Display makers keep asking us for a way to let one person take a panel off a stack, swing it round to a bench and stand it upright. I want us to build a floor-standing, hand-guided vacuum manipulator that floats the panel on air pressure, about 60 a year. Panels weigh 10 to 30 kg, measure 700 x 600 up to 1,200 x 680 mm, and are static-sensitive. We pick them up lying flat, with the top face anywhere from 350 mm to 1.2 m above the floor, and turn them 90° to upright under power. The point the tool hangs from must get anywhere between 0.9 and 1.5 m from the middle of the footing, all the way round. People will walk the same way round it all shift.

Moving up or down should take no more than 50 N by hand. Parked, it should stand a 40 N push on the handle. If the air fails, the panel stays gripped for 5 minutes and the arm doesn't sink. If a panel comes off, the arm may not rise faster than 0.5 m/s. One wrong button must never drop a panel, and nothing may come down on a foot (ISO 13854, 120 mm free). The stations have compressed air at 0.7 to 0.8 MPa and no electricity. The ceiling is at 3.3 m and we can't hang anything from it. Keep the footing inside 600 x 600 mm and the whole machine under 450 kg.

I'd like parts and labour under €12,000. We're a steel fabricating and turning shop with two welders, and at this volume there's no money for patterns or moulds.

**Design reasoning**

## What the panel asks of the arm

The panel weighs 30 x 9.81 = 294 N. To keep a hand's room at the post, its near end stays 140 mm from the post's axis, so a 1,200 mm panel has its centre 740 mm out. That puts 218 N·m on whatever it hangs from.

With the arm straight and the tool pointing outward, the payload adds 294 N x 2.69 m = 0.79 kN·m at the column. The arm's own weight, estimated at 180 kg centred 1.43 m out, adds 2.5 kN·m. I size for 3.3 kN·m.

## Carrying and floating an off-centre load

| Question | Chosen | Rejected, and why |
|---|---|---|
| Lift | Parallelogram arm on a column | Rope balancer: cannot resist 218 N·m. Vertical slide: 3.3 kN·m on rollers 300 mm apart is 11 kN each, on machined rails |
| Balance | Air cylinder on the arm's tail | Counterweight 0.55 m behind the pivot: about 290 kg for the empty arm, and 60 kg more at each pick |
| Tilt | Cylinder, crank and gear pair | Crank on the shaft: a 90° swing cuts the lever to 71% at its ends and needs 212 mm of stroke with a 150 mm crank |

The bars are 1,100 mm long, with pins 200 mm apart. They swing from 19.2° down to 39° up, which gives 1,054 mm of lift. At 22° down the handle would stand just 120 mm off the floor, with nothing left for the arm's sag. A 712 mm forearm hangs from an elbow 140 mm beyond the pins. Reach to the post is 1,952 mm level and 1,707 mm at the top.

## One pressure over the whole lift

The cylinder is 125 mm bore with a 32 mm rod, and pulls the tail down 290 mm behind the pivot. Its rod side has 11,468 mm². Thirty kilograms need 294 x 1,100 / 290 / 11,468 = 0.10 MPa more than the empty arm: 0.58 against 0.48 MPa, with 0.12 MPa in hand below the weakest supply.

Its foot stands 240 mm behind the column's axis and 808 mm below the upper pivot. From there its lever follows the load's within 1.8%, or about 30 N at the tool.

At 0.58 MPa the arm carries 6,651 x 290 / 1,100 = 1.75 kN at the knuckle. The 80 x 80 x 5 mm upper bar sees 1.75 kN x 0.865 m / 33.6 cm³ = 45 MPa of bending where its doubling plates end.

The tail ends just behind the cylinder's pin, so at full lift it stays 2.02 m over the floor. One 250 mm longer would come down to 1.86 m, where it can hit a head.

## Five axes, four of them moved by hand

Each brake is a 40 mm cylinder: 1,257 mm² x 0.7 MPa less a 25 N spring gives 855 N. Its rubber lining is taken at a friction of 0.8.

| Axis | Needed | Given |
|---|---|---|
| Slew, parked | 40 N x 2.25 m = 90 N·m | 855 x 0.8 x 0.154 m = 105 N·m |
| Lift | 0.58 MPa | 0.7 MPa |
| Elbow, parked | 40 N x 1.02 m = 41 N·m | 70 N·m |
| Swivel, parked | 40 N x 0.34 m = 14 N·m | 51 N·m |
| Tilt, about halfway | √(29² + 37²) = 47 N·m | 70 N·m |

Taper roller pairs carry the vertical joints. The slew pair's cone backs are 178 mm apart, so 3.3 kN·m puts about 19 kN on each bearing. Slew turns endlessly because a rotary union brings the air up through the spindle. Elbow and swivel share bearing sizes and stop at 300° and 332°.

## Turning glass gently

Module 3 gears of 53 and 22 teeth let the crank swing only 37°, so its lever stays between 114 and 150 mm. The 100 mm cylinder would give 342 N·m at 0.7 MPa, or 342 / 0.26 = 1.3 kN at the lower edge of a 680 mm panel. A preset regulator holds it to 0.15 MPa. The cushioned piston ends the travel, so at either end the cylinder's push does not load its bracket.

The cups and their crossbars sit 80 mm off the tilt axis, toward the edge that rises. Centred, they would let the other edge of a 680 mm panel down to 434 - √(340² + 110²) = 77 mm at the lower stop. Panel and crossbars ask (294 + 74) x 0.08 = 29 N·m of the tilt when flat and about 37 N·m upright; about halfway the two add up to 47 N·m.

Tilting takes both hands, as release does, because one button would leave a hand free to be caught. The tilt buttons on one side of the handle get air only while "brakes on" is held on the other, so the arm also stands still sideways while the panel turns.

## Gripping, and not letting go

Four 120 mm antistatic cups have 110 mm mouths: 4 x 9,570 mm² x 0.06 MPa = 2.3 kN. Upright at a friction of 0.5 that is 1.15 kN against 294 N. Long panels load the far cups more.

Release takes two buttons held down. The lift then creeps toward its empty pressure, and the cups vent only within 5 kPa of it. A hanging 10 kg panel holds the cylinder 32 kPa higher, less about 10 kPa of balance error.

The handle loop is 877 mm tall, with buttons high and low, because it travels 1.05 m with the arm.

## Steel from stock, bought air parts

Sixty a year cannot pay for patterns, so the cost aim settles on welded plate and tube.

| Pieces | Material | Process |
|---|---|---|
| Column, mast | S235 pipe, 160 x 8 | Sawn, drilled |
| Bars, forearm, post | S235 tube, 80 x 80 x 5 | Sawn, notched |
| Plates, most flanges, brackets | S235 | Laser-cut |
| Hub, housings, bosses | S355 | Turned; seats finished after welding |
| Slew spindle | 42CrMo4 | Turned, ground |
| Elbow spindle, welded in | S355 | Turned, ground |
| Swivel spindle, tilt shaft | C45 | Turned, ground |
| Arm pins | C45 | Turned, hardened, ground |
| Wheel; pinion | 42CrMo4; C45 | Hobbed |
| Guard, cabinet, boxes | DC01 sheet | Laser-cut, folded or rolled |
| Manifold | 6061-T6 | Milled |

Laser-cut plates are flat with through holes, and folds keep a bend radius of one sheet thickness. Bearings, seals, cylinders, valves, cups and fittings are bought. Hobbing, milling, hardening and grinding go to outside shops where ours can't do them.

## Air round the joints

Valves sit in a cabinet on the mast. The tubes run as a bundle inside the lower bar and forearm, and in a 25 mm conduit that hangs in loops at elbow and swivel. Tees feed the elbow and swivel brakes, tilt and handle; the slew brake has its own line from the cabinet.

A 4 l tank backs up the lift, ejector and brakes. A lock-up valve traps the cylinder's air when the line falls to 0.65 MPa; a hose-break valve sits on the cylinder's port. A 2 l reservoir inside the mast backs up the grip.

## Building and servicing it

Column, hub, mast and head go up first, then bars, knuckle, lift cylinder, forearm and swivel. The tool is built on a bench and bolted on, and cabinet and hoses follow. The vertical joints have grease nipples, and a hand hole reaches the rotary union. Across that hole the column sees about 41 MPa (3.3 kN·m / 81 cm³), before the peak at the hole's edge.

## Check against the brief

| Target | Verdict |
|---|---|
| 30 kg | Met on lift pressure: 0.58 of 0.7 MPa. Tilt torque to be tested: 70 - 47 = 23 N·m, or 0.05 MPa at the cylinder, is left for seal and gear friction; if that is too little, the regulator's preset must rise, and the stall force with it. Upright grip on long panels to be tested |
| 700 x 600 to 1,200 x 680 mm | Met; cups cover 587 x 520 mm |
| Pick from 350 mm to 1.2 m | Met: 331 to 1,385 mm |
| Reach 0.9 to 1.5 m, all round | Met: 0.72 to 1.71 m at the worst heights |
| 90° tilt | Met on swing: 37.4° x 53 / 22 = 90° |
| 50 N up and down | To be tested: 30 N plus seal friction, and only with the loaded pressure set by hand to the panel's weight |
| 40 N parked | Sideways to be tested: 47 N if friction is 0.8. Missed up and down: the lift has no brake, and only the stop switch traps its air. Setting the brakes must shut the lock-up valve too. That takes a valve in its pilot line which the brakes' air shuts; its type, and its place and tubes in a full cabinet, have to be worked out, and the model doesn't have it. How far the trapped air gives is to be tested |
| 5 minutes' grip, no sinking | To be tested: a 0.1 l/min leak costs 18 kPa of vacuum |
| 0.5 m/s after losing a panel | Likely missed, to be tested: the valve holds steady speed under 0.4 m/s, but air already in the cylinder drives the first rise. Its 294 N fades over about 0.1 m and moves 145 kg: √(294 x 0.1 / 145) = 0.45 m/s, plus the valve's feed. The lift needs a damper that bites only on a fast rise; its force and its place have to be worked out with the 50 N in view, and the model doesn't have it |
| No drop from one button | Met by two-button release; the hanging-load interlock to be tested at 10 kg |
| 120 mm for a foot | To be tested for the arm's sag, which may take 32 mm. At the lower stop the tilt axis is 434 mm up, a 680 mm panel's lower edge 340 - 80 = 260 mm out and the cups 110 mm deep, so 434 - √(260² + 110²) = 152 mm stay free as it tilts; under the handle it is 170 mm |
| 0.7 to 0.8 MPa, no electricity | Met: the lift needs 0.58 MPa, the slew brake 0.60 MPa, and the lift locks only at 0.65 MPa; no valve is electric |
| Static-sensitive panels | Antistatic cups and an earthing stud; to be tested |
| 3.3 m ceiling | Met: 3.0 m |
| 600 mm footing | Met: 500 mm |
| 450 kg | To be weighed; estimated at 374 kg |
| €12,000 | Not costed, and has to be before release; stock tube, laser-cut plate and shared bearings serve it |

Three weak spots remain:
- A stalled tilt presses 73 / 0.26 = 281 N at the lower edge of a 680 mm panel, and the panel's weight adds to that on the way down. The user's hands are both on buttons then, unless one large hand spans the 210 mm between them; a helper's are not. The button boxes must move beyond one hand's span, on a wider handle. The buyer must say whether a helper works at the panel; if so, he needs two hold-down buttons of his own, which the model doesn't have.
- Gear play is about 3 x 420 / 340 = 4 mm at the rising edge of such a panel. I have to ask the buyer whether the bench work allows that.
- The brakes only park the arm; they do not stop a hard shove.

design.py (build123d, millimetres) builds the pieces and their assembly, and ends with product, the parts list, where each made piece names the folder of its shop programs. Its other words: bodies: what moves as one, the first standing still; joins: how the copies of a body hold; joints: a tree, each at 0 in the pose drawn; stops: copies that meet at the end of a range; loops: pins that close a linkage; couples: gears, screws, belts and cables; cables: drawn only; order: each copy with the way it comes from, and how far; show: about six seconds of the product at work; stands: false if it is held, hung or bolted down; mounted: what a wall, door or bench holds; carries: the load of its use; yearly: how many are made in a year; spec: the ratings, loads, sizes and flows of such a product; drives: what moves each axis; tools: tool points with their payload. Part 1 of 5:

FILE: design.py
"""Column-mounted pneumatic balancer with a four-cup vacuum tool for display panels."""

import math
from collections import namedtuple

from build123d import *


# ---------------------------------------------------------------- axes and pose
SLEW_POSE, LIFT_POSE, ELBOW_POSE, SWIVEL_POSE = 29, 5, 49, -17
LIFT_DOWN, LIFT_UP = 19.2, 39  # from level: 1054 mm of lift; for a foot 170 mm stay free under the handle and 152 mm under a tilting panel, where ISO 13854 asks 120
ELBOW_SWING, TILT_SWING = 150, 90  # each way, in all
PIN_Z, PIN_PITCH, BAR_L = 2260, 200, 1100  # upper pin over the floor, and the parallelogram
ELBOW_X, FORE_DROP, FORE_L = 140, 129, 712  # from the knuckle's lower pin; elbow to swivel
POST_L = 868  # post flange to tilt axis
AIR, AIR_MOST, PAYLOAD = 0.7, 0.8, 30  # the supply, least and most, in MPa; kg; the payload floats at 0.58 MPa
LOCK_AIR, STOP_AIR, TILT_AIR = 0.65, 0.55, 0.15  # MPa: the line at which the lift locks, the tank at which the brakes go on, the tilt's feed
WARN_KPA, GRIP_KPA, LOST_KPA = -70, -60, -5  # the vacuum at which the whistle starts, a panel counts as gripped, and as gone

# ---------------------------------------------------------------- standard parts
CLEAR = {4: 4.5, 5: 5.5, 6: 6.6, 8: 9, 10: 11, 12: 13.5, 16: 17.5}  # ISO 273 medium
PITCH = {4: 0.7, 5: 0.8, 6: 1, 8: 1.25, 10: 1.5, 12: 1.75, 16: 2}
CORE = {4: 3.3, 5: 4.2, 6: 5, 8: 6.8, 10: 8.5, 12: 10.2, 16: 14}
SOCKET_HEAD = {4: (7, 3), 6: (10, 5), 8: (13, 6), 10: (16, 8), 12: (18, 10), 16: (24, 14)}  # ISO 4762: head, key
BUTTON_HEAD = {4: (7.6, 2.2, 2.5), 5: (9.5, 2.75, 3)}  # ISO 7380: head, height, key
NUT = {8: (13, 6.8), 10: (16, 8.4), 12: (18, 10.8), 16: (24, 14.8)}  # ISO 4032: flats, height
NYLOC = {8: (12.2, 9.2), 10: (15, 11.4)}  # ISO 7040: collar, height
SINK_D = 17.92  # ISO 10642 M8
Thread = namedtuple("Thread", "d pitch")
M5, M6, G18, G14, G12 = Thread(5, 0.8), Thread(6, 1), Thread(9.73, 0.907), Thread(13.16, 1.337), Thread(20.96, 1.814)  # G: ISO 228
Bearing = namedtuple("Bearing", "bore od width cup")
SLEW_BIG, SLEW_SMALL = Bearing(80, 125, 29, 22), Bearing(70, 110, 25, 19)  # 32016, 32014
ARM_BIG, ARM_SMALL = Bearing(60, 95, 23, 17.5), Bearing(50, 80, 20, 15.5)  # 32012, 32010
BAR_BEARING, TILT_BEARING = Bearing(30, 62, 16, 16), Bearing(40, 68, 15, 15)  # 6206, 6008
Seal = namedtuple("Seal", "shaft od width")
SLEW_SEAL, ARM_SEAL, SEAL_GAP = Seal(100, 130, 12), Seal(75, 100, 10), 2  # DIN 3760
Locknut = namedtuple("Locknut", "d pitch od height washer slot depth tabs")
SLEW_NUT, ARM_NUT = Locknut(70, 2, 92, 12, 1.5, 8, 3.5, 98), Locknut(50, 1.5, 70, 11, 1.25, 6, 3, 74)  # KM14, KM10 with MB washers
TILT_NUT, NUT_TIP = Locknut(30, 1.5, 45, 7, 1.25, 5, 2.5, 49), 4  # KM6, its washer's tab in the pinion's keyway
Circlip = namedtuple("Circlip", "shaft groove width thick")
CLIP_25, CLIP_20, CLIP_LAND = Circlip(25, 23.9, 1.3, 1.2), Circlip(20, 19, 1.3, 1.2), 3  # DIN 471
DOWEL, DOWEL_TIGHT, DOWEL_FREE = 8, 7.97, 8.2  # ISO 2338
LEAD, PLAY = 0.5, 0.04  # lead-in chamfer; clearance of a pin
SLIDE, SEAT = 0.015, 0.03  # the load turns with each spindle, so its cones slide on, g6, over a thread of class 6g, and the cups are tight in the housing, N7
NUT_ROOM = 100  # counterbore round a KM10 nut, for its 79.5 mm socket and a punch under the tabs
GREASE_RING_T, GREASE_TAP, GREASE_ANGLE = 0.3, 8, 90  # sealing rings and nipples of the taper roller bearings

# ---------------------------------------------------------------- base and column
FLOOR_W, FLOOR_T, ANCHOR_AT, ANCHOR_H = 500, 20, 222, 58
FLOOR_STUD_L = 50
BASE_W, BASE_T, BASE_R, BASE_BOLT_AT, JACK_AT, BASE_VENT = 380, 20, 25, 158, 132, 60
GUSSET_T, GUSSET_H, GUSSET_TOP, GUSSET_FOOT, GUSSET_SNIPE = 12, 238, 22, 90, 22
PIPE_D, PIPE_WALL = 160, 8
BASE_Z, HUB_Z = FLOOR_T + BASE_T, 1232
FLANGE_D, FLANGE_T, FLANGE_PCD, FLANGE_BOLTS = 222, 15, 194, 6
INLET_ANGLE, NIPPLE_D, NIPPLE_HOLE = 0, 21.3, 24
HATCH_D, HATCH_RISE, HATCH_WING, HATCH_LAP = 80, 18, 40, 12  # hand hole for the rotary union, and its cover
HATCH_SCREW_AT = 54  # above and below the hand hole, because the wall at its sides carries the column's bending
HATCH_EYE, HATCH_CLEAR = 22, 7  # the cover is shifted on its screws until it steadies the nipple

# ---------------------------------------------------------------- slew joint, from the column's top face
HUB_D, HUB_H, HUB_FLANGE_T = 150, 145, 17
HUB_PILOT, HUB_SKIRT, HUB_SPAN = 142, 46, 124  # the skirt hangs in the column; span between the cups
DISC_D, DISC_T, DISC_Z, DISC_SEAT = 344, 6, 43, 156
SPINDLE_GAP, SPINDLE_FLANGE_T = 2, 16
SPINDLE_PILOT, PILOT_H, SPINDLE_BORE, PORT_DEPTH = 60, 5, 19.5, 18
SLEW_SHOULDER = HUB_H - SLEW_SEAL.width - SEAL_GAP
SLEW_CONE = SLEW_SHOULDER - SLEW_BIG.width - HUB_SPAN - SLEW_SMALL.width
SLEW_END = SLEW_CONE - SLEW_NUT.washer - SLEW_NUT.height - NUT_TIP
UNION_D, UNION_L, UNION_NECK, UNION_PORT = 46, 62, 14, 42
INLET_Z = HUB_Z + SLEW_END - UNION_NECK - UNION_PORT

# ---------------------------------------------------------------- mast and head
SHELF_Z, SHELF_T = HUB_Z + HUB_H + SPINDLE_GAP + SPINDLE_FLANGE_T, 15
SHELF_NOSE, SHELF_NOSE_W, SHELF_TAIL, SHELF_TAIL_W, SLEW_BRAKE_X = 190, 70, 285, 120, 154
MAST_Z, HEAD_Z = SHELF_Z + SHELF_T, 1915
RIB_T, RIB_H, RIB_EYE_R, RIB_SPAN, RIB_END, RIB_HAUNCH = 12, 48, 24, 60, 265, (130, 68)
LIFT_FOOT = (240, 1452)  # the cylinder's lower pivot; from here one pressure balances the whole lift within 30 N
RISER, MAST_HOLE_Z, MAST_HOLE_ANGLE = 10, 1500, -35
MOUNT_L, MOUNT_W, MOUNT_T, MOUNT_AT, MOUNT_ZS = 190, 40, 10, 80, (1540, 1770)
RESERVOIR_D, RESERVOIR_ZS, RESERVOIR_BOSS = 90, (1535, 1885), (20, 5)  # the vacuum reservoir hangs inside the mast
RESERVOIR_SCREW_ZS, RESERVOIR_PORT_Z, RESERVOIR_HOLE = (1590, 1735), 1705, 18  # behind the cabinet
RESERVOIR_Y = -math.sqrt((PIPE_D / 2 - PIPE_WALL) ** 2 - (RESERVOIR_BOSS[0] / 2) ** 2)  # the face of its bosses
HEAD_L, HEAD_W, HEAD_T, HEAD_BORE = 190, 264, 15, 100
HEAD_BOLTS = [(sx * x, sy * y) for x, y in ((40, 115), (80, 56)) for sx in (-1, 1) for sy in (-1, 1)]
HEAD_DOWELS = [(0, -115), (0, 115)]
CHEEK_W, CHEEK_T, CHEEK_GAP, CHEEK_TOP, CHEEK_CORNER = 135, 15, 150, 2405, (14, 28)
ROOF_L, WEB_T = CHEEK_W - 2 * CHEEK_CORNER[0], 12
BUFFER_D, BUFFER_H = 40, 20  # first touch only: within a degree the cushioned piston bottoms and bears the load
BUFFER_AT, STOP_SHELF_L = (70, 100), BUFFER_D + 4  # along the lower bar and along the tail, from their pins

# ---------------------------------------------------------------- parallelogram
TUBE, TUBE_WALL, TUBE_R = 80, 5, 8
BOSS_D, BOSS_L, NOTCH_BACK = 76, 140, 10
SPACER_D, SPACER_L = 38, (CHEEK_GAP - BOSS_L) / 2 - 0.02  # each pair is sized to its gap as welded
BAR_SLEEVE_BORE, BAR_SLEEVE_L = BAR_BEARING.bore + 0.5, BOSS_L - 2 * BAR_BEARING.width  # the cap screws clamp plates, spacers, inner rings and this sleeve in one stack, past the balls
PIN_D, PIN_L = BAR_BEARING.bore, CHEEK_GAP + 2 * CHEEK_T - 2
CAP_D, CAP_T, CAP_TAP = 55, 6, 18
TAIL_T, TAIL_H, TAIL_NOSE, TAIL_END = 12, 100, 235, 350  # at full lift the tail's end stays 2.02 m over the floor, clear of a head
ROD_X, ROD_ROOM, TAIL_HEAD = 290, 62, (44, 5)
HOSE, BRANCH, TWIN = 25, 16, 6  # two corrugated conduits, and a pair of 3 mm tubes
HOSE_HOLE, BRANCH_HOLE, BAR_HOSE_AT = 29, 20, (215, 915)

# ---------------------------------------------------------------- knuckle, from its lower pin
KNUCKLE_L, KNUCKLE_H, KNUCKLE_EDGE, KNUCKLE_END, KNUCKLE_CHAMFER, KNUCKLE_R = 230, 128, 48, 45, 30, 20
WEB_FRONT, WEB_BACK, UPPER_WEB_Z = 225, 48, 68
ELBOW_D, ELBOW_H, ELBOW_SPAN = 120, 170, 81
ELBOW_DISC_D, ELBOW_DISC_HOLES, ELBOW_DISC_PCD, ELBOW_DISC_HOLE = 250, 24, 236, 6
ELBOW_Z = -KNUCKLE_END - DISC_T
PEG_D, PEG_DROP, PEG_L = 20, 30, 60  # the elbow's stop passes through the disc and the web
LUG_D, LUG_FOOT, LUG_HEAD, LUG_PILOT, LUG_BUFFER = 24, (56, 5), (28, 3), 16, (55, 26)  # it meets a thick sleeve on the forearm's lug
PEG_X = (LUG_BUFFER[0] + PEG_D) / 4 / math.sin(math.radians(180 - ELBOW_SWING) / 2)
ELBOW_GREASE_Z, SWIVEL_GREASE_Z, SLEW_GREASE_Z = 70, -51, 70  # between the bearings, in each housing's own sizes
COVER_H = 10

# ---------------------------------------------------------------- forearm, from the elbow axis
HEEL, HEEL_PLATE_L, SKIN_T, FORE_HOSE_X, ELBOW_ROOT = 70, 225, 5, 92, 68
NECK_START, NECK_W, NECK_DROP, NECK_SLOPE, NECK_THROAT, NECK_TUBE = 162, 86, 107, (86, 54), 22, 66  # from the swivel axis
ELBOW_BRAKE_X, BRACKET_X, BRACKET_W, BRACKET_T, HEEL_RIB = 102, (-10, 90, 134), (TUBE + 2 * SKIN_T, 66), 10, (122, 38, 6)
ELBOW_SHOULDER = FORE_DROP + ELBOW_Z + ARM_SEAL.width + SEAL_GAP
ELBOW_CONE = ELBOW_SHOULDER + ARM_BIG.width + ELBOW_SPAN + ARM_SMALL.width

# ---------------------------------------------------------------- swivel, from the neck flange's face
SWIVEL_FLANGE_D, SWIVEL_FLANGE_T, SWIVEL_PCD, SWIVEL_BOLTS = 190, 12, 166, 6
SWIVEL_D, SWIVEL_H, RING_D, RING_T, RING_ZS = 124, 127, 148, 7, (61, 81)
SWIVEL_SPAN, SWIVEL_BORE, NECK_BORE, NECK_PILOT_H, POST_PILOT = 50, 20, 50, 4, 40
STOP_D, STOP_L, STOP_ANGLE = 24, 22, 60  # the buffer on the swivel's spindle
EAR_W, EAR_T, EAR_Z, EAR_ANGLE = 16, 20, 121, 150  # its ear on the housing, set so that the conduit wraps alike both ways
SWIVEL_DROP = SWIVEL_H + SPINDLE_GAP + SWIVEL_FLANGE_T
SWIVEL_SHOULDER = SWIVEL_FLANGE_T + SPINDLE_GAP + ARM_SEAL.width + SEAL_GAP  # from the post flange
SWIVEL_CONE = SWIVEL_SHOULDER + ARM_BIG.width + SWIVEL_SPAN + ARM_SMALL.width

# ---------------------------------------------------------------- brakes: ISO 21287 compact cylinder 40 x 25
BRAKE_BORE, BRAKE_W, BRAKE_L, BRAKE_TG, BRAKE_ROD, BRAKE_OUT, BRAKE_PORT = 40, 54.5, 70, 38, 12, 7, 8.2
BRAKE_PORTS, BRAKE_GROOVE = (BRAKE_PORT, BRAKE_L - BRAKE_PORT), 11
BRAKE_SPRING = 25  # N
PAD_D, PAD_L, SHOE_L, PAD_WEB, PAD_POCKET, PAD_WASHER, PAD_BACK = 35, 30, 16, 5, 17, 1.6, 2
LINING_D, LINING_T = 33, 3  # rubber, which grips the painted tracks and spares them
UPRIGHT_X, UPRIGHT_W, UPRIGHT_H, STAY = 175, 80, 112, 40
SWIVEL_BRAKE_Z = SWIVEL_DROP - (sum(RING_ZS) + RING_T) / 2

# ---------------------------------------------------------------- post and tilt drive, from the post flange
TILT_HUB_D, TILT_HUB_X, POST_NOTCH_BACK = 79, (-45, 66), 21
TILT_FLANGE_D, TILT_FLANGE_X, TILT_PCD, TILT_BOLTS = 135, (70, 82), 114, 8
TILT_SHOULDER, BOOM_PILOT, BOOM_DOWEL = 48, 30, (0, -42)
MODULE, WHEEL_TEETH, PINION_TEETH, BACKLASH = 3, 53, 22, 0.15
WHEEL_X, WHEEL_W, WHEEL_HUB, PINION_W, PINION_HUB_H = -50, 25, 60, 30, 2
AXLE_D, AXLE_COLLAR, BUSH_SEAT = 35, 48, 45  # the seat is H7, for a bush to ISO 2795
BUSH_BORE, BUSH_D = AXLE_D + 0.05, BUSH_SEAT + 0.04  # as sold, E7 and r7; pressed in on a sizing mandrel, its bore ends at H7, 0.06 over the journal
CRANK_T, CRANK_L, CRANK_R, CRANK_EYE_R, CRANK_PCD = 20, 150, 62, 24, 96
KEY_H, KEY_L, KEYWAY_HUB, KEYWAY_W = 7, 28, 3.3, 8.06  # DIN 6885 8 x 7, D10 in the hub
KEYWAY = TILT_NUT._replace(slot=8, depth=4)
WHEEL_Z = -POST_L + MODULE * (WHEEL_TEETH + PINION_TEETH) / 2
CRANK_POSE = 19 * 360 / WHEEL_TEETH - 90  # a tooth points at the pinion
CRANK_SWING = TILT_SWING * PINION_TEETH / WHEEL_TEETH
TILT_CYL_X, TILT_TOP = -118, (130, -189)  # the cylinder's plane and upper pivot
ARM_TUBE, ARM_WALL, ARM_Y, ARM_END, ARM_Z = 45, 4, 10, 100, -165
EYE_T, EYE_R = 25, 20
GUARD_T, GUARD_R, GUARD_X = 1.5, (87, 41), (-146, -42)
GUARD_WINDOW, GUARD_STRIP, GUARD_LIP, GUARD_SEAM = 72, 31, 12, 1
GUARD_BACK_ZS, GUARD_BACK_R = (-108, -42), 43  # a plate closes the way to the mesh
GUARD_LUG, GUARD_LUG_T, GUARD_LUG_AT = 16, 6, 45
TAB_W, TAB_L, TAB_REACH, TAB_SCREW_X, TAB_Z = 20, 24, 84, -27, -32
SHIELD_T, SHIELD_X, SHIELD_W, SHIELD_BLADE, SHIELD_ZS, SHIELD_LAP = 3, -166, 150, 70, (-70, 95, 170), 20
SHIELD_SCREWS = [(x, 119) for x in (-22, 8)]

# ---------------------------------------------------------------- handle
HANDLE_X, HANDLE_Z, HANDLE_W, HANDLE_H, HANDLE_R, GRIP_D, GRIP_WALL = -298, -693, 340, 852, 50, 25, 2
HANDLE_ARM, HANDLE_ARM_WALL, HANDLE_ARM_Z, GRIP_NOTCH_BACK, SPINE_WALL = 50, 4, -569, 4, 3
FOOT_W, FOOT_H, FOOT_T, FOOT_BOLTS = 76, 104, 8, (22, 41)
FOOT_PAD_T = 10  # the tapped pad under the handle's foot
FOOT_X = TUBE / 2 + FOOT_PAD_T + FOOT_T
BOX_W, BOX_H, BOX_D, BOX_FRONT, BOX_Y, BOX_ZS, SHEET_T = 70, 210, 64, 17, 105, (-425, -975), 1.5
BOX_HOSE_X, LID_LIP, LID_SCREW = 38, 14, (22, 9)
BUTTONS, BUTTON_PITCH, BUTTON_RISE, BUTTON_NECK = 4, 34, 33, 12
STUB_D, STUB_AT = 12, 70
CONTROL_NECK, CONTROL_HOLE, CONTROL_BEZEL = 22, 22.5, (29, 2)  # a fifth hole takes the stop switch, the vacuum gauge or a plug
GLAND_L = 16

# ---------------------------------------------------------------- boom, from the post's axis
BOOM, BOOM_WALL, BOOM_END, BOOM_FLANGE_T, END_CAP_T = 60, 4, 1035, 10, 3
BOOM_RIB, BOOM_RIB_AT = (26, 26, 5), 19
CUP_XS, CUP_Y, CUP_BAR = (378, 845), 200, (50, 480, 10)
CUP_SHIFT = 80  # crossbars and cups sit so far toward the edge that rises, which keeps the other edge off a foot
REST_XS, REST_BAR = (265, 935), (60, 510, 20, 2)
CUP_D, CUP_H, CUP_HOLDER = 120, 52, 18
MANIFOLD, MANIFOLD_X, MANIFOLD_PORTS, MANIFOLD_SCREW = (88, 40, 25), 482, (-25, 0, 25), (20, 14)
FLUTE_W, FLUTE_DEPTH, FLUTE_ZS = 1.5, 0.5, (7, 18)
GALLERY, GALLERY_Z, PORT_CORE = 11.8, 10, 8.8  # tap drills of G1/4 and G1/8
END_TAP, PORT_TAP, SENSE_TAP = 12, 9, 7  # each goes three pitches or more past its fitting's stud
BOOM_X = TILT_FLANGE_X[1] + BOOM_FLANGE_T

# ---------------------------------------------------------------- cabinet and tank
CAB_W, CAB_D, CAB_Z, CAB_H, DOOR_D = 230, 184, 1490, 328, 17
CAB_BACK = -PIPE_D / 2 - MOUNT_T
CAB_FRONT = CAB_BACK - CAB_D
CAB_TOP_HOLES = [(-85, -250, HOSE_HOLE), (92, -185, BRANCH_HOLE)]
CAB_FLOOR_HOLES = [(-80, -250, BRANCH_HOLE), (36, -178, BRANCH_HOLE), (92, -200, BRANCH_HOLE)]
CAB_VENT, LIMIT_EXIT = (35, -125, 20), (-125, 1785, 10)  # for the whistle and the exhausts; for the tubes to the low-limit valve
PILOT_Y, PILOT_ZS, PANEL_NECK = -205, (1583, 1706), 12
FILTER_Y, FILTER_Z, FILTER_SCREWS = -160, 1700, 14
HINGE_D, HINGE_L, HINGE_PIN, HINGE_ZS = 10, 20, (6, 14), (1545, 1763)
LOCK_X, LOCK_Z, LOCK_NECK, LOCK_L, LOCK_PLATE, KEEPER = 72, 1632, 19, 24, (24, 76, 26), (18, 24, 3)
DOOR_TAB, DOOR_TAB_GAP = (30, 28, 3), 2  # it reaches under the top, so that the shut door cannot be lifted off
PANEL_W, PANEL_H, PANEL_T = 188, 302, 5
VALVE_FOOT, PORT_H = 6, 10
Valve = namedtuple("Valve", "at length width height holes ports")  # its place on the panel, its sizes, and the tube of each port
SUPPLY = Valve((0, -95), 176, 22, 24, 166, dict(brake=4, empty=4, loaded=4, buttons=3, ejector=6, whistle=4, watch=4, line=6, tank=10, lift=10, inlet=10))
BALANCE = Valve((45, 5), 96, 66, 76, 82, dict(pilot=4, outlet=10, inlet=10))
LOCKUP = Valve((44, 82), 96, 36, 40, 84, dict(sense=4, bleed=4, pilot=4, inlet=10, outlet=10))
BRAKING = Valve((-48, -67), 88, 22, 30, 78, dict(on=3, slew=4, inlet=4, arm=4, off=3, through=4, stop=4))
TILTING = Valve((48, -67), 88, 22, 30, 78, dict(up=3, push=6, inlet=6, pull=6, down=3))
STOPPING = Valve((48, -41), 88, 22, 30, 78, dict(brakes=4, stored=4, lift=4, inlet=6, run=3, tilt=6))
LOWERING = Valve((-48, -41), 88, 22, 30, 78, dict(release=3, held=3, empty=4, through=4, cylinder=4, lock=4, inlet=4))
INTERLOCK = Valve((-48, -15), 88, 22, 30, 78, dict(through=4, outlet=3, inlet=3, sense=4, empty=4))
SHUTTLE = Valve((-46, 11), 56, 22, 22, 44, dict(loaded=4, outlet=4, empty=4))
LOAD = Valve((-52, 37), 76, 22, 30, 64, dict(outlet=4, inlet=4, gripped=4, lost=4))
SENSOR = Valve((-52, 65), 76, 26, 30, 64, dict(cups=3, inlet=4, outlet=4, onward=3, through=4))
LOSS = Valve((53, 51), 62, 22, 30, 50, dict(outlet=4, cups=3, inlet=4))
GRIP = Valve((-49, 95), 88, 22, 35, 78, dict(grip=3, cups=8, release=3, loaded=4, outlet=4, vacuum=8))
EJECTOR = Valve((0, 128), 140, 30, 36, 126, dict(through=4, store=8, sense=4, vacuum=8, inlet=6))
TIMER = Valve((-63, -136), 56, 26, 26, 44, dict(outlet=3, inlet=3))
WHISTLE = Valve((0, -136), 62, 26, 26, 50, dict(vacuum=4, inlet=4, line=4))
REDUCER = Valve((63, -136), 56, 26, 26, 44, dict(outlet=6, inlet=6))
VALVES = [SUPPLY, BALANCE, LOCKUP, BRAKING, TILTING, STOPPING, LOWERING, INTERLOCK, SHUTTLE, LOAD, SENSOR, LOSS, GRIP, EJECTOR, TIMER, WHISTLE, REDUCER]
TANK_D, TANK_Y, TANK_ZS = 130, 178, (1475, 1845)
DRAIN_AT = 23

# ---------------------------------------------------------------- tie-rod cylinders, from the rear pivot
TieRod = namedtuple("TieRod", "bore stroke cover ear rear barrel front rod thread closed tie ties pin gap wide")
LIFT_CYL = TieRod(125, 282, 140, 35, 48, 360, 32, 32, Thread(27, 2), 624, 12, 110, 25, RIB_SPAN + 2, 92)
TILT_IN, TILT_FULL = (math.dist(TILT_TOP, (CRANK_L * math.cos(a), WHEEL_Z + CRANK_L * math.sin(a))) for a in map(math.radians, (CRANK_POSE, CRANK_POSE - CRANK_SWING)))
# The tilt ends where the cushioned piston bottoms, so the stalled cylinder loads nothing but itself; the rod eye sets the boom level.
TILT_CYL = TieRod(100, TILT_FULL - TILT_IN, 112, 26, 46, 207, 30, 25, Thread(20, 1.5), TILT_IN, 10, 84, 20, EYE_T + 1, 56)
RodEye = namedtuple("RodEye", "bore ball width head eye reach flats deep nut")
LIFT_EYE, TILT_EYE = RodEye(30, 50.8, 37, 70, 25, 110, 41, 51, 13.5), RodEye(20, 35, 25, 46, 18, 77, 30, 33, 10)  # ISO 8139
PISTON_L = 45  # the rest of the barrel is taken by a stop tube
LIMIT_BACK = 43  # the low-limit valve senses the piston so far behind the front cover

# ---------------------------------------------------------------- conduit clips and tees
POST_CLIP_ZS, POST_LOW_CLIP_Z, POST_TEE_ZS = (-98, -339), -708, (-169, -278, -503)
ARM_CLIP_X, BOOM_CLIP_XS, CLIP_BASE, CLIP_SEAT = -112, (195, 600, 800), 6, 3
CUP_HOSE, TIE_ZS, TIE_ANGLE, TIE_STRAP = 12, (112, 220), 250, (3.6, 1.2)  # two ties hold the tilt hose to a tie rod

UP, DOWN = (Align.CENTER, Align.CENTER, Align.MIN), (Align.CENTER, Align.CENTER, Align.MAX)
SIDES = (-1, 1)


# ================================================================ sketches and features
def polar(r, angle):
    return r * math.cos(math.radians(angle)), r * math.sin(math.radians(angle))


def bolt_circle(pcd, count, start=0):
    return [polar(pcd / 2, start + 360 * k / count) for k in range(count)]


def four(x, y=None):
    return [(sx * x, sy * (y or x)) for sx in SIDES for sy in SIDES]


def seat(bearing):
    return bearing.od - SEAT


def nearest(sketch, x, y):
    return sketch.vertices().sort_by_distance((x, y, 0))[0]


def half_section(*corners):
    """What a turned piece is revolved from: corners are (diameter, z) or (diameter, z, chamfer)."""
    with BuildSketch(Plane.XZ) as section:
        Polygon(*[(c[0] / 2, c[1]) for c in corners], align=None)
        for d, z, size in (c for c in corners if len(c) == 3):
            chamfer(nearest(section, d / 2, z), size)
    return section.sketch


def outline(*corners):
    """A plate's outline: corners are (x, y) or (x, y, radius)."""
    with BuildSketch() as shape:
        Polygon(*[c[:2] for c in corners], align=None)
        for x, y, radius in (c for c in corners if len(c) == 3):
            fillet(nearest(shape, x, y), radius)
    return shape.sketch


def folded(points, thickness, plane=Plane.XY):
    """The section of sheet whose middle runs through points, bent on a radius of one thickness."""
    with BuildSketch(plane) as section:
        with BuildLine():
            FilletPolyline(*points, radius=1.5 * thickness)
        trace(line_width=thickness)
    return section.sketch


def box_section(width, height, wall, radius):
    with BuildSketch() as section:
        RectangleRounded(width, height, radius)
        RectangleRounded(width - 2 * wall, height - 2 * wall, radius - wall, mode=Mode.SUBTRACT)
    return section.sketch


def hexagon(flats, z=0):
    with BuildSketch(Plane.XY.offset(z)) as shape:
        RegularPolygon(flats / 2, 6, major_radius=False)
    return shape.sketch


def toward(point, way, across=None):
    """The place at point whose z axis runs along way."""
    return Location(Plane(origin=point, x_dir=across, z_dir=way))


def holes(points, d):
    with Locations(*points):
        Hole(d / 2)


def sink(point, way, d, depth):
    """A flat-bottomed hole from point along way."""
    with Locations(toward(point, way)):
        Cylinder(d / 2, depth, align=UP, mode=Mode.SUBTRACT)


def tapped(point, way, size, depth):
    """A blind thread, with its core hole three pitches deeper and the drill's point."""
    core, end = CORE[size], depth + 3 * PITCH[size]
    sink(point, way, size, depth)
    sink(point, way, core, end)
    with Locations(toward(point, way) * Pos(0, 0, end)):
        Cone(core / 2, 0, 0.3 * core, align=UP, mode=Mode.SUBTRACT)


def peg(point, way, d, length):
    with Locations(toward(point, way)):
        Cylinder(d / 2, length, align=UP)


def grease_hole(od, z, angle):
    """M6 for a nipple, and its core hole on into the bore."""
    sink((0, 0, z), (*polar(1, angle), 0), CORE[6], od)
    sink((*polar(od / 2, angle), z), (*polar(-1, angle), 0), 6, GREASE_TAP)


def tab_slot(nut, end, length):
    """The keyway in a spindle's thread, run in from its end."""
    with BuildSketch(Plane.YZ.offset(nut.d / 2 - nut.depth)) as slot:
        with Locations((0, end)):
            SlotOverall(2 * length, nut.slot, rotation=90)
    extrude(slot.sketch, amount=nut.depth + 1, mode=Mode.SUBTRACT)


def slot_length(nut):
    return NUT_TIP + nut.height + nut.washer + nut.slot / 2 + 1


def plate(shape, thickness, *drillings):
    """A flat piece with through holes: each drilling is (points, diameter)."""
    with BuildPart() as piece:
        extrude(shape, amount=thickness, dir=(0, 0, 1))
        for points, d in drillings:
            holes(points, d)
    return piece.part


def oblong(length, width, radius=2):
    return outline(*[(sx * length / 2, sy * width / 2, radius) for sx, sy in ((-1, -1), (1, -1), (1, 1), (-1, 1))])


def square_cut(length, width):
    return outline(*[(sx * length / 2, sy * width / 2) for sx, sy in ((-1, -1), (1, -1), (1, 1), (-1, 1))])


def disc(d):
    with BuildSketch() as shape:
        Circle(d / 2)
    return shape.sketch


def sleeve(bore, od, length, lead=LEAD):
    with BuildPart() as piece:
        revolve(half_section((bore, 0, lead), (od, 0, lead), (od, length, lead), (bore, length, lead)), Axis.Z)
    return piece.part


CENTRE = [(0, 0)]
X, Y, Z, NX, NY, NZ = (1, 0, 0), (0, 1, 0), (0, 0, 1), (-1, 0, 0), (0, -1, 0), (0, 0, -1)


# ================================================================ base and column
BASE_BOLTS = four(BASE_BOLT_AT) + [(0, s * BASE_BOLT_AT) for s in SIDES]
BASE_HOLES = BASE_BOLTS + [(s * BASE_BOLT_AT, 0) for s in SIDES]
COLUMN_BOLTS = bolt_circle(FLANGE_PCD, FLANGE_BOLTS)
MAST_BOLTS = bolt_circle(FLANGE_PCD, FLANGE_BOLTS, 30)
BRAKE_SCREWS = four(BRAKE_TG / 2)
FLOOR_TAPS = bolt_circle(2 * ANCHOR_AT, 4, -90)  # the first takes the earthing stud


def make_floor_plate():
    return plate(oblong(FLOOR_W, FLOOR_W, 3), FLOOR_T, (four(ANCHOR_AT), CLEAR[16]), (BASE_HOLES, 16), (FLOOR_TAPS, 12))


def make_base_plate():
    return plate(oblong(BASE_W, BASE_W, BASE_R), BASE_T, (BASE_HOLES, CLEAR[16]), (four(JACK_AT), 12), (CENTRE, BASE_VENT))


def make_gusset():
    return plate(outline((GUSSET_SNIPE, 0), (GUSSET_FOOT, 0), (GUSSET_FOOT, GUSSET_T), (GUSSET_TOP, GUSSET_H), (0, GUSSET_H), (0, GUSSET_SNIPE)), GUSSET_T)


def pipe(length, *drillings):
    """Each drilling through the wall is (height, angle, diameter)."""
    with BuildPart() as tube:
        Cylinder(PIPE_D / 2, length, align=UP)
        Hole(PIPE_D / 2 - PIPE_WALL)
        for z, angle, d in drillings:
            sink((0, 0, z), (*polar(1, angle), 0), d, PIPE_D)
    return tube.part


HATCH_Z = INLET_Z + HATCH_RISE
HATCH_SCREWS = [s * HATCH_SCREW_AT for s in SIDES]
HATCH_H = 2 * (HATCH_SCREW_AT + HATCH_LAP)
HATCH_R = (PIPE_D + SHEET_T) / 2
HATCH_WINGS = [(Rot(0, 0, s * HATCH_WING) * Pos(HATCH_R, s * HATCH_LAP)).position for s in SIDES]
HATCH_LINE = [(HATCH_WINGS[0].X, HATCH_WINGS[0].Y), *[(HATCH_R, s * HATCH_R * math.tan(math.radians(HATCH_WING / 2))) for s in SIDES], (HATCH_WINGS[1].X, HATCH_WINGS[1].Y)]


def make_column():
    return pipe(HUB_Z - FLANGE_T - BASE_Z, (HATCH_Z - BASE_Z, INLET_ANGLE, HATCH_D), *[(HATCH_Z - BASE_Z + z, INLET_ANGLE, 5) for z in HATCH_SCREWS])


def make_hatch_cover():
    with BuildPart() as cover:
        extrude(folded(HATCH_LINE, SHEET_T), amount=HATCH_H / 2, both=True)
        sink((0, 0, -HATCH_RISE), X, HATCH_EYE, PIPE_D)
        for z in HATCH_SCREWS:
            sink((0, 0, z), X, HATCH_CLEAR, PIPE_D)
    return cover.part


def make_column_flange():
    return plate(disc(FLANGE_D), FLANGE_T, (CENTRE, HUB_PILOT + 0.5), (COLUMN_BOLTS, CLEAR[12]))


# ================================================================ slew joint
def make_slew_hub():
    upper_cup, seal = SLEW_SHOULDER - SLEW_BIG.width, HUB_H - SLEW_SEAL.width
    lower_cup, waist = upper_cup - HUB_SPAN, SLEW_SMALL.od - 10
    with BuildPart() as hub:
        revolve(half_section(
            (seat(SLEW_SMALL), -HUB_SKIRT, 1), (HUB_PILOT - 4, -HUB_SKIRT, 1), (HUB_PILOT - 4, -FLANGE_T), (HUB_PILOT, 2 - FLANGE_T), (HUB_PILOT, 0),
            (FLANGE_D, 0, 1), (FLANGE_D, HUB_FLANGE_T, 1), (DISC_SEAT, HUB_FLANGE_T), (DISC_SEAT, DISC_Z), (HUB_D, DISC_Z), (HUB_D, HUB_H, 1),
            (SLEW_SEAL.od, HUB_H, 1), (SLEW_SEAL.od, seal), (seat(SLEW_BIG), seal, 1), (seat(SLEW_BIG), upper_cup), (SLEW_BIG.od - 10, upper_cup),
            (SLEW_BIG.od - 10, upper_cup - 10), (waist, upper_cup - 20), (waist, lower_cup), (seat(SLEW_SMALL), lower_cup)), Axis.Z)
        holes(COLUMN_BOLTS, 12)
        grease_hole(HUB_D, SLEW_GREASE_Z, GREASE_ANGLE)
    return hub.part


def make_slew_disc():
    return plate(disc(DISC_D), DISC_T, (CENTRE, HUB_D + 0.5))


def make_slew_spindle():
    flange, step = HUB_H + SPINDLE_GAP, SLEW_SHOULDER - SLEW_BIG.width
    top = flange + SPINDLE_FLANGE_T
    with BuildPart() as spindle:
        revolve(half_section(
            (SPINDLE_BORE, SLEW_END), (SLEW_NUT.d, SLEW_END, 2), (SLEW_NUT.d, SLEW_CONE), (SLEW_SMALL.bore - SLIDE, SLEW_CONE + 1), (SLEW_SMALL.bore - SLIDE, step - 30),
            (SLEW_BIG.bore - SLIDE, step - 3), (SLEW_BIG.bore - SLIDE, SLEW_SHOULDER),
            (SLEW_SEAL.shaft, SLEW_SHOULDER, 1.5), (SLEW_SEAL.shaft, flange), (FLANGE_D, flange, 1), (FLANGE_D, top, 1),
            (SPINDLE_PILOT, top), (SPINDLE_PILOT, top + PILOT_H, 1), (SPINDLE_BORE, top + PILOT_H)), Axis.Z)
        holes(MAST_BOLTS, 12)
        sink((0, 0, SLEW_END), Z, G12.d, PORT_DEPTH)  # G1/2, ISO 228
        sink((0, 0, top + PILOT_H), NZ, G12.d, PORT_DEPTH)
        tab_slot(SLEW_NUT, SLEW_END, slot_length(SLEW_NUT))
    return spindle.part


# ================================================================ mast and head
SLEW_BRAKE_SCREWS = [(x - SLEW_BRAKE_X, y) for x, y in BRAKE_SCREWS]


def make_mast_shelf():
    with BuildSketch() as shape:
        Circle(FLANGE_D / 2)
        with Locations((-SHELF_NOSE / 2, 0)):
            RectangleRounded(SHELF_NOSE, SHELF_NOSE_W, 6)
        with Locations((SHELF_TAIL / 2, 0)):
            RectangleRounded(SHELF_TAIL, SHELF_TAIL_W, 6)
    return plate(shape.sketch, SHELF_T, (CENTRE, SPINDLE_PILOT + 0.5), (MAST_BOLTS, CLEAR[12]), (SLEW_BRAKE_SCREWS, CLEAR[6]))


MAST_HOLES = [(MAST_HOLE_Z - MAST_Z, MAST_HOLE_ANGLE, NIPPLE_HOLE), (RESERVOIR_PORT_Z - MAST_Z, -90, RESERVOIR_HOLE), *[(z - MAST_Z, -90, CLEAR[5]) for z in RESERVOIR_SCREW_ZS]]


def make_mast_tube():
    return pipe(HEAD_Z - HEAD_T - MAST_Z, *MAST_HOLES)


RIB_EYE = (LIFT_FOOT[0], LIFT_FOOT[1] - MAST_Z)


def make_shelf_rib():
    root = math.sqrt((PIPE_D / 2) ** 2 - (RIB_SPAN / 2 - RIB_T) ** 2)
    with BuildSketch() as shape:
        add(outline((root, 0), (RIB_END, 0), (RIB_END, RIB_H), (RIB_HAUNCH[0], RIB_H, 20), (root + RIB_T, RIB_HAUNCH[1], 6), (root, RIB_HAUNCH[1])))
        with Locations(RIB_EYE):
            Circle(RIB_EYE_R)
    return plate(shape.sketch, RIB_T, ([RIB_EYE], LIFT_CYL.pin))


MOUNT_SCREWS = [(s * MOUNT_AT, 0) for s in SIDES]


def make_mount_bar():
    return plate(oblong(MOUNT_L, MOUNT_W, 4), MOUNT_T, (MOUNT_SCREWS, 8))


def make_mast_flange():
    return plate(oblong(HEAD_L, HEAD_W, 6), HEAD_T, (HEAD_BOLTS, CLEAR[10]), (HEAD_DOWELS, DOWEL_TIGHT), (CENTRE, HEAD_BORE))


def make_head_foot():
    return plate(oblong(HEAD_L, HEAD_W, 6), HEAD_T, (HEAD_BOLTS, CLEAR[10]), (HEAD_DOWELS, DOWEL_FREE))


PINS = [(0, 0), (0, PIN_PITCH)]


def make_cheek():
    foot, top = HEAD_Z + HEAD_T - PIN_Z + PIN_PITCH, CHEEK_TOP - PIN_Z + PIN_PITCH
    half, shoulder = CHEEK_W / 2, top - CHEEK_CORNER[1]
    return plate(outline((-half, foot), (half, foot), (half, shoulder, 6), (ROOF_L / 2, top), (-ROOF_L / 2, top), (-half, shoulder, 6)), CHEEK_T, (PINS, PIN_D))


def make_head_roof():
    return plate(square_cut(ROOF_L, CHEEK_GAP), WEB_T)


def make_stop_shelf():
    return plate(square_cut(STOP_SHELF_L, CHEEK_GAP), WEB_T, (CENTRE, 8))


# ================================================================ parallelogram; tubes lie along z
def bar_tube(start, end, notches, hose_holes=()):
    with BuildPart() as tube:
        extrude(Pos(0, 0, start) * box_section(TUBE, TUBE, TUBE_WALL, TUBE_R), amount=end - start)
        for z in notches:
            sink((0, -TUBE, z), Y, BOSS_D, 2 * TUBE)
        for z in hose_holes:
            sink((0, 0, z), NX, HOSE_HOLE, TUBE)
    return tube.part


def make_upper_bar():
    return bar_tube(NOTCH_BACK, BAR_L - NOTCH_BACK, (0, BAR_L))


def make_lower_bar():
    return bar_tube(NOTCH_BACK, BAR_L - NOTCH_BACK, (0, BAR_L), BAR_HOSE_AT)


def make_tail_tube():
    return bar_tube(NOTCH_BACK, ROD_X - ROD_ROOM, (0,))


def make_tail_plate():
    with BuildSketch() as shape:
        with Locations(((TAIL_END - TAIL_NOSE) / 2, 0)):
            SlotOverall(TAIL_END + TAIL_NOSE, TAIL_H)
    return plate(shape.sketch, TAIL_T, (CENTRE, BOSS_D + 0.4), ([(ROD_X, 0)], LIFT_EYE.bore))


def bearing_tube(od, length, bearing):
    """A boss with a shouldered ball bearing seat at each end."""
    bore, waist = seat(bearing), bearing.od - 8
    with BuildPart() as boss:
        revolve(half_section(
            (bore, 0, LEAD), (od, 0, 1), (od, length, 1), (bore, length, LEAD),
            (bore, length - bearing.width), (waist, length - bearing.width), (waist, bearing.width), (bore, bearing.width)), Axis.Z)
    return boss.part


def make_bar_boss():
    return bearing_tube(BOSS_D, BOSS_L, BAR_BEARING)


def make_bar_spacer():
    return sleeve(PIN_D + 0.2, SPACER_D, SPACER_L, 0.3)


def make_bar_sleeve():
    return sleeve(BAR_SLEEVE_BORE, SPACER_D, BAR_SLEEVE_L)


def make_arm_pin():
    with BuildPart() as pin:
        revolve(half_section((0, 0), (PIN_D - 0.02, 0, 1), (PIN_D - 0.02, PIN_L, 1), (0, PIN_L)), Axis.Z)
        tapped((0, 0, 0), Z, 8, CAP_TAP)
        tapped((0, 0, PIN_L), NZ, 8, CAP_TAP)
    return pin.part


def make_pin_cap():
    cone = (SINK_D - CLEAR[8]) / 2
    with BuildPart() as cap:
        revolve(half_section((CLEAR[8], 0), (CAP_D, 0, 0.3), (CAP_D, CAP_T, 1), (SINK_D, CAP_T), (CLEAR[8], CAP_T - cone)), Axis.Z)
    return cap.part


def clip_groove(clip, z):
    d = clip.shaft - PLAY
    return (d, z), (clip.groove, z), (clip.groove, z + clip.width), (d, z + clip.width)


TAIL_GRIP = TUBE + 2 * TAIL_T - 1.5


def make_tail_pin():
    (head, high), d = TAIL_HEAD, LIFT_EYE.bore - PLAY
    with BuildPart() as pin:
        revolve(half_section((0, -high), (head, -high, 1), (head, 0), (d, 0), (d, TAIL_GRIP, 1), (0, TAIL_GRIP)), Axis.Z)
        tapped((0, 0, TAIL_GRIP), NZ, 8, CAP_TAP)
    return pin.part


def clevis_pin(clip, grip):
    d, half = clip.shaft - PLAY, grip / 2 + 0.1
    end = half + clip.width + CLIP_LAND
    with BuildPart() as pin:
        revolve(half_section((0, -end), (d, -end, 1), *clip_groove(clip, -half - clip.width), *clip_groove(clip, half), (d, end, 1), (0, end)), Axis.Z)
    return pin.part


def make_foot_pin():
    return clevis_pin(CLIP_25, LIFT_CYL.wide)


def make_tilt_pin():
    return clevis_pin(CLIP_20, TILT_CYL.wide)


EYE_SPACER_L = (TUBE - LIFT_EYE.width) / 2 - 0.5


def make_eye_spacer():
    return sleeve(LIFT_EYE.bore + 0.2, LIFT_EYE.bore + 7, EYE_SPACER_L)


# ================================================================ knuckle and elbow
def make_knuckle_plate():
    top = PIN_PITCH + KNUCKLE_END
    return plate(outline(
        (-KNUCKLE_L, -KNUCKLE_END, 3), (KNUCKLE_EDGE, -KNUCKLE_END, KNUCKLE_R), (KNUCKLE_EDGE, top, KNUCKLE_R), (-KNUCKLE_EDGE, top, KNUCKLE_R),
        (-KNUCKLE_EDGE, KNUCKLE_H + KNUCKLE_CHAMFER, 12), (-KNUCKLE_EDGE - KNUCKLE_CHAMFER, KNUCKLE_H, 12), (-KNUCKLE_L, KNUCKLE_H, 8)), CHEEK_T, (PINS, PIN_D))


PEG_HOLE = [(PEG_X, 0)]


def make_knuckle_web():
    front, back, half = ELBOW_X - WEB_FRONT, ELBOW_X - WEB_BACK, CHEEK_GAP / 2
    return plate(outline((front, -half), (back, -half), (back, half), (front, half)), WEB_T, (CENTRE, ELBOW_D + 0.4), (PEG_HOLE, PEG_D))


def make_elbow_disc():
    return plate(disc(ELBOW_DISC_D), DISC_T, (CENTRE, ELBOW_D + 0.4), (bolt_circle(ELBOW_DISC_PCD, ELBOW_DISC_HOLES), ELBOW_DISC_HOLE), (PEG_HOLE, PEG_D))


def arm_bore(bottom, top, span):
    """Room for the nut, both cup seats and the seal seat of the elbow and the swivel, from the top down."""
    seal = bottom + ARM_SEAL.width
    cup = seal + SEAL_GAP + ARM_BIG.width
    floor = cup + span + ARM_SMALL.cup + 1
    return ((NUT_ROOM, top, 1), (NUT_ROOM, floor), (seat(ARM_SMALL), floor, 1),
            (seat(ARM_SMALL), cup + span), (ARM_SMALL.od - 8, cup + span), (ARM_SMALL.od - 8, cup + 16), (ARM_BIG.od - 9, cup + 6), (ARM_BIG.od - 9, cup),
            (seat(ARM_BIG), cup), (seat(ARM_BIG), seal, LEAD), (ARM_SEAL.od, seal), (ARM_SEAL.od, bottom, 1))


def arm_nose(shoulder, cone):
    """Seal land, both cone seats and the thread of the elbow and swivel spindles."""
    step = shoulder + ARM_BIG.width
    big, small = ARM_BIG.bore - SLIDE, ARM_SMALL.bore - SLIDE
    return (ARM_SEAL.shaft, shoulder, 1.5), (big, shoulder), (big, step + 2), (small, step + 22), (small, cone - 1), (ARM_NUT.d, cone), (ARM_NUT.d, nose_end(cone), 1.5)


def nose_end(cone):
    return cone + ARM_NUT.washer + ARM_NUT.height + NUT_TIP


def make_elbow_housing():
    with BuildPart() as housing:
        revolve(half_section((ELBOW_D, 0, LEAD), (ELBOW_D, ELBOW_H, 2), *arm_bore(0, ELBOW_H, ELBOW_SPAN)), Axis.Z)
        grease_hole(ELBOW_D, ELBOW_GREASE_Z, 180)
    return housing.part


def make_elbow_spindle():
    end = nose_end(ELBOW_CONE)
    with BuildPart() as spindle:
        revolve(half_section((0, -TUBE / 2), (ELBOW_ROOT - 0.2, -TUBE / 2, 1), (ELBOW_ROOT - 0.2, TUBE / 2), (ARM_SEAL.shaft, TUBE / 2, LEAD), *arm_nose(ELBOW_SHOULDER, ELBOW_CONE), (0, end)), Axis.Z)
        tab_slot(ARM_NUT, end, slot_length(ARM_NUT))
    return spindle.part


def make_elbow_peg():
    with BuildPart() as piece:
        revolve(half_section((0, 0), (PEG_D - 0.1, 0, 1), (PEG_D - 0.1, PEG_L, 1.5), (0, PEG_L)), Axis.Z)
    return piece.part


def make_elbow_lug():
    (foot, thick), (head, high) = LUG_FOOT, LUG_HEAD
    neck = thick + LUG_BUFFER[1]
    with BuildPart() as lug:
        revolve(half_section((0, -TUBE_WALL), (LUG_PILOT - 0.2, -TUBE_WALL, LEAD), (LUG_PILOT - 0.2, 0), (foot, 0), (foot, thick, LEAD), (LUG_D, thick),
                             (LUG_D, neck), (head, neck), (head, neck + high, 2), (0, neck + high)), Axis.Z)
    return lug.part


# ================================================================ forearm; the neck is laid out from the swivel axis
def make_forearm():
    with BuildPart() as tube:
        extrude(Pos(0, 0, -HEEL) * box_section(TUBE, TUBE, TUBE_WALL, TUBE_R), amount=HEEL + FORE_L - NECK_TUBE)
        sink((-TUBE, 0, 0), X, ELBOW_ROOT, 2 * TUBE)
        sink((0, 0, FORE_HOSE_X), NX, HOSE_HOLE, TUBE)
        sink((0, 0, PEG_X), X, LUG_PILOT, TUBE)
    return tube.part


def make_heel_plate():
    return plate(oblong(HEEL_PLATE_L, TUBE), SKIN_T)


def make_heel_cap():
    return plate(oblong(TUBE, TUBE, TUBE_R), END_CAP_T)


ELBOW_BRAKE_SCREWS = [(x + ELBOW_BRAKE_X, y) for x, y in BRAKE_SCREWS]

def make_heel_bracket():
    (start, step, end), (wide, narrow) = BRACKET_X, BRACKET_W
    near = [(start, -wide / 2, 4), (end, -wide / 2, 4)]
    far = [(end, narrow / 2, 4), (step, narrow / 2, 4), (step, wide / 2, 3), (start, wide / 2, 4)]  # cut back for the air elbow
    return plate(outline(*near, *far), BRACKET_T, (ELBOW_BRAKE_SCREWS, CLEAR[6]))


def make_heel_rib():
    length, high, thick = HEEL_RIB
    return plate(outline((0, 0), (0, -high, 4), (length, -high, 12), (length, 0)), thick)


NECK_CROWN = (NECK_SLOPE[0] - NECK_W / 2, TUBE / 2)
NECK_BROW = (-NECK_W / 2, TUBE / 2 - NECK_SLOPE[1])
NECK_ANGLE = math.degrees(math.atan2(NECK_SLOPE[1], NECK_SLOPE[0]))
NECK_BACK = [(NECK_BROW[0] + SKIN_T / 2, -NECK_DROP), (NECK_BROW[0] + SKIN_T / 2, NECK_BROW[1] - SKIN_T / 2 * math.tan(math.radians(45 - NECK_ANGLE / 2))),
             (NECK_CROWN[0] + SKIN_T / 2 * math.tan(math.radians(NECK_ANGLE / 2)), (TUBE - SKIN_T) / 2), (NECK_TUBE, (TUBE - SKIN_T) / 2)]
NECK_KNEE = ((NECK_W - SKIN_T) / 2, -TUBE / 2 - NECK_THROAT + SKIN_T / 2 * math.tan(math.pi / 8))
THROAT_RUN = NECK_TUBE - SKIN_T / 2 * math.sqrt(0.5) - NECK_KNEE[0]
NECK_FRONT = [(NECK_KNEE[0], -NECK_DROP), NECK_KNEE, (NECK_KNEE[0] + THROAT_RUN, NECK_KNEE[1] + THROAT_RUN)]
NECK_HOSE = toward(((NECK_CROWN[0] + NECK_BROW[0]) / 2, (NECK_CROWN[1] + NECK_BROW[1]) / 2, 0), (*polar(1, 90 + NECK_ANGLE), 0))


def make_neck_plate():
    half = NECK_W / 2
    return plate(outline((-half, -NECK_DROP), (half, -NECK_DROP), (half, -TUBE / 2 - NECK_THROAT, 4), (half + NECK_THROAT, -TUBE / 2, 4),
                         (NECK_START, -TUBE / 2, 2), (NECK_START, TUBE / 2, 2), (*NECK_CROWN, 2 * SKIN_T), (*NECK_BROW, 2 * SKIN_T)), SKIN_T)


def make_neck_back():
    with BuildPart() as strip:
        extrude(folded(NECK_BACK, SKIN_T), amount=TUBE / 2, both=True)
        with Locations(NECK_HOSE):
            Cylinder(HOSE_HOLE / 2, 3 * SKIN_T, mode=Mode.SUBTRACT)
    return strip.part


def make_neck_throat():
    with BuildPart() as strip:
        extrude(folded(NECK_FRONT, SKIN_T), amount=TUBE / 2, both=True)
    return strip.part


# ================================================================ swivel
SWIVEL_SCREWS = bolt_circle(SWIVEL_PCD, SWIVEL_BOLTS, 30)
SWIVEL_JACKS = bolt_circle(SWIVEL_PCD, SWIVEL_BOLTS)
SWIVEL_STOP = polar(SWIVEL_PCD / 2, STOP_ANGLE)


def make_neck_flange():
    pilot = NUT_ROOM - 0.1
    with BuildPart() as flange:
        revolve(half_section((NECK_BORE, -NECK_PILOT_H, LEAD), (pilot, -NECK_PILOT_H, 1), (pilot, 0), (SWIVEL_FLANGE_D, 0, 1),
                             (SWIVEL_FLANGE_D, SWIVEL_FLANGE_T, 1), (NECK_BORE, SWIVEL_FLANGE_T, LEAD)), Axis.Z)
        holes(SWIVEL_SCREWS, 10)
        holes(SWIVEL_JACKS, 8)
    return flange.part


def make_swivel_housing():
    rings = [corner for z in RING_ZS[::-1] for corner in ((SWIVEL_D, -z - RING_T), (RING_D, -z - RING_T), (RING_D, -z), (SWIVEL_D, -z))]
    with BuildPart() as housing:
        revolve(half_section((SWIVEL_D, -SWIVEL_H, 1), *rings, (SWIVEL_D, -SWIVEL_FLANGE_T), (SWIVEL_FLANGE_D, -SWIVEL_FLANGE_T, 1), (SWIVEL_FLANGE_D, 0, 1),
                             *arm_bore(-SWIVEL_H, 0, SWIVEL_SPAN)), Axis.Z)
        holes(SWIVEL_SCREWS, CLEAR[10])
        grease_hole(SWIVEL_D, SWIVEL_GREASE_Z, GREASE_ANGLE)
    return housing.part


def make_swivel_ear():
    half, tip = EAR_W / 2, SWIVEL_FLANGE_D / 2
    with BuildSketch() as shape:
        add(outline((0, -half), (tip, -half, 3), (tip, half, 3), (0, half)))
        Circle(SWIVEL_D / 2, mode=Mode.SUBTRACT)
    return plate(shape.sketch, EAR_T)


def make_swivel_spindle():
    end = nose_end(SWIVEL_CONE)
    with BuildPart() as spindle:
        revolve(half_section((SWIVEL_BORE, -PILOT_H), (POST_PILOT, -PILOT_H, 1), (POST_PILOT, 0), (SWIVEL_FLANGE_D, 0, 1), (SWIVEL_FLANGE_D, SWIVEL_FLANGE_T, 1),
                             (ARM_SEAL.shaft, SWIVEL_FLANGE_T), *arm_nose(SWIVEL_SHOULDER, SWIVEL_CONE), (SWIVEL_BORE, end)), Axis.Z)
        holes(SWIVEL_SCREWS, 10)
        holes([SWIVEL_STOP], 12)
        tab_slot(ARM_NUT, end, slot_length(ARM_NUT))
    return spindle.part


def brake_pad(length):
    with BuildPart() as pad:
        revolve(half_section((CLEAR[8], 0), (PAD_D, 0, 1), (PAD_D, length, 1), (PAD_POCKET, length), (PAD_POCKET, PAD_WEB), (CLEAR[8], PAD_WEB)), Axis.Z)
    return pad.part


def make_brake_pad():
    return brake_pad(PAD_L)


def make_brake_shoe():
    return brake_pad(SHOE_L)


# ================================================================ post
def make_post_flange():
    tail = UPRIGHT_X + SWIVEL_FLANGE_T + 6
    with BuildSketch() as shape:
        Circle(SWIVEL_FLANGE_D / 2)
        with Locations((-tail / 2, 0)):
            RectangleRounded(tail, UPRIGHT_W, 4)
    return plate(shape.sketch, SWIVEL_FLANGE_T, (CENTRE, POST_PILOT + 0.5), (SWIVEL_SCREWS, CLEAR[10]), ([SWIVEL_STOP], CLEAR[12]))


SWIVEL_BRAKE_SCREWS = [(x, y + SWIVEL_BRAKE_Z) for x, y in BRAKE_SCREWS]
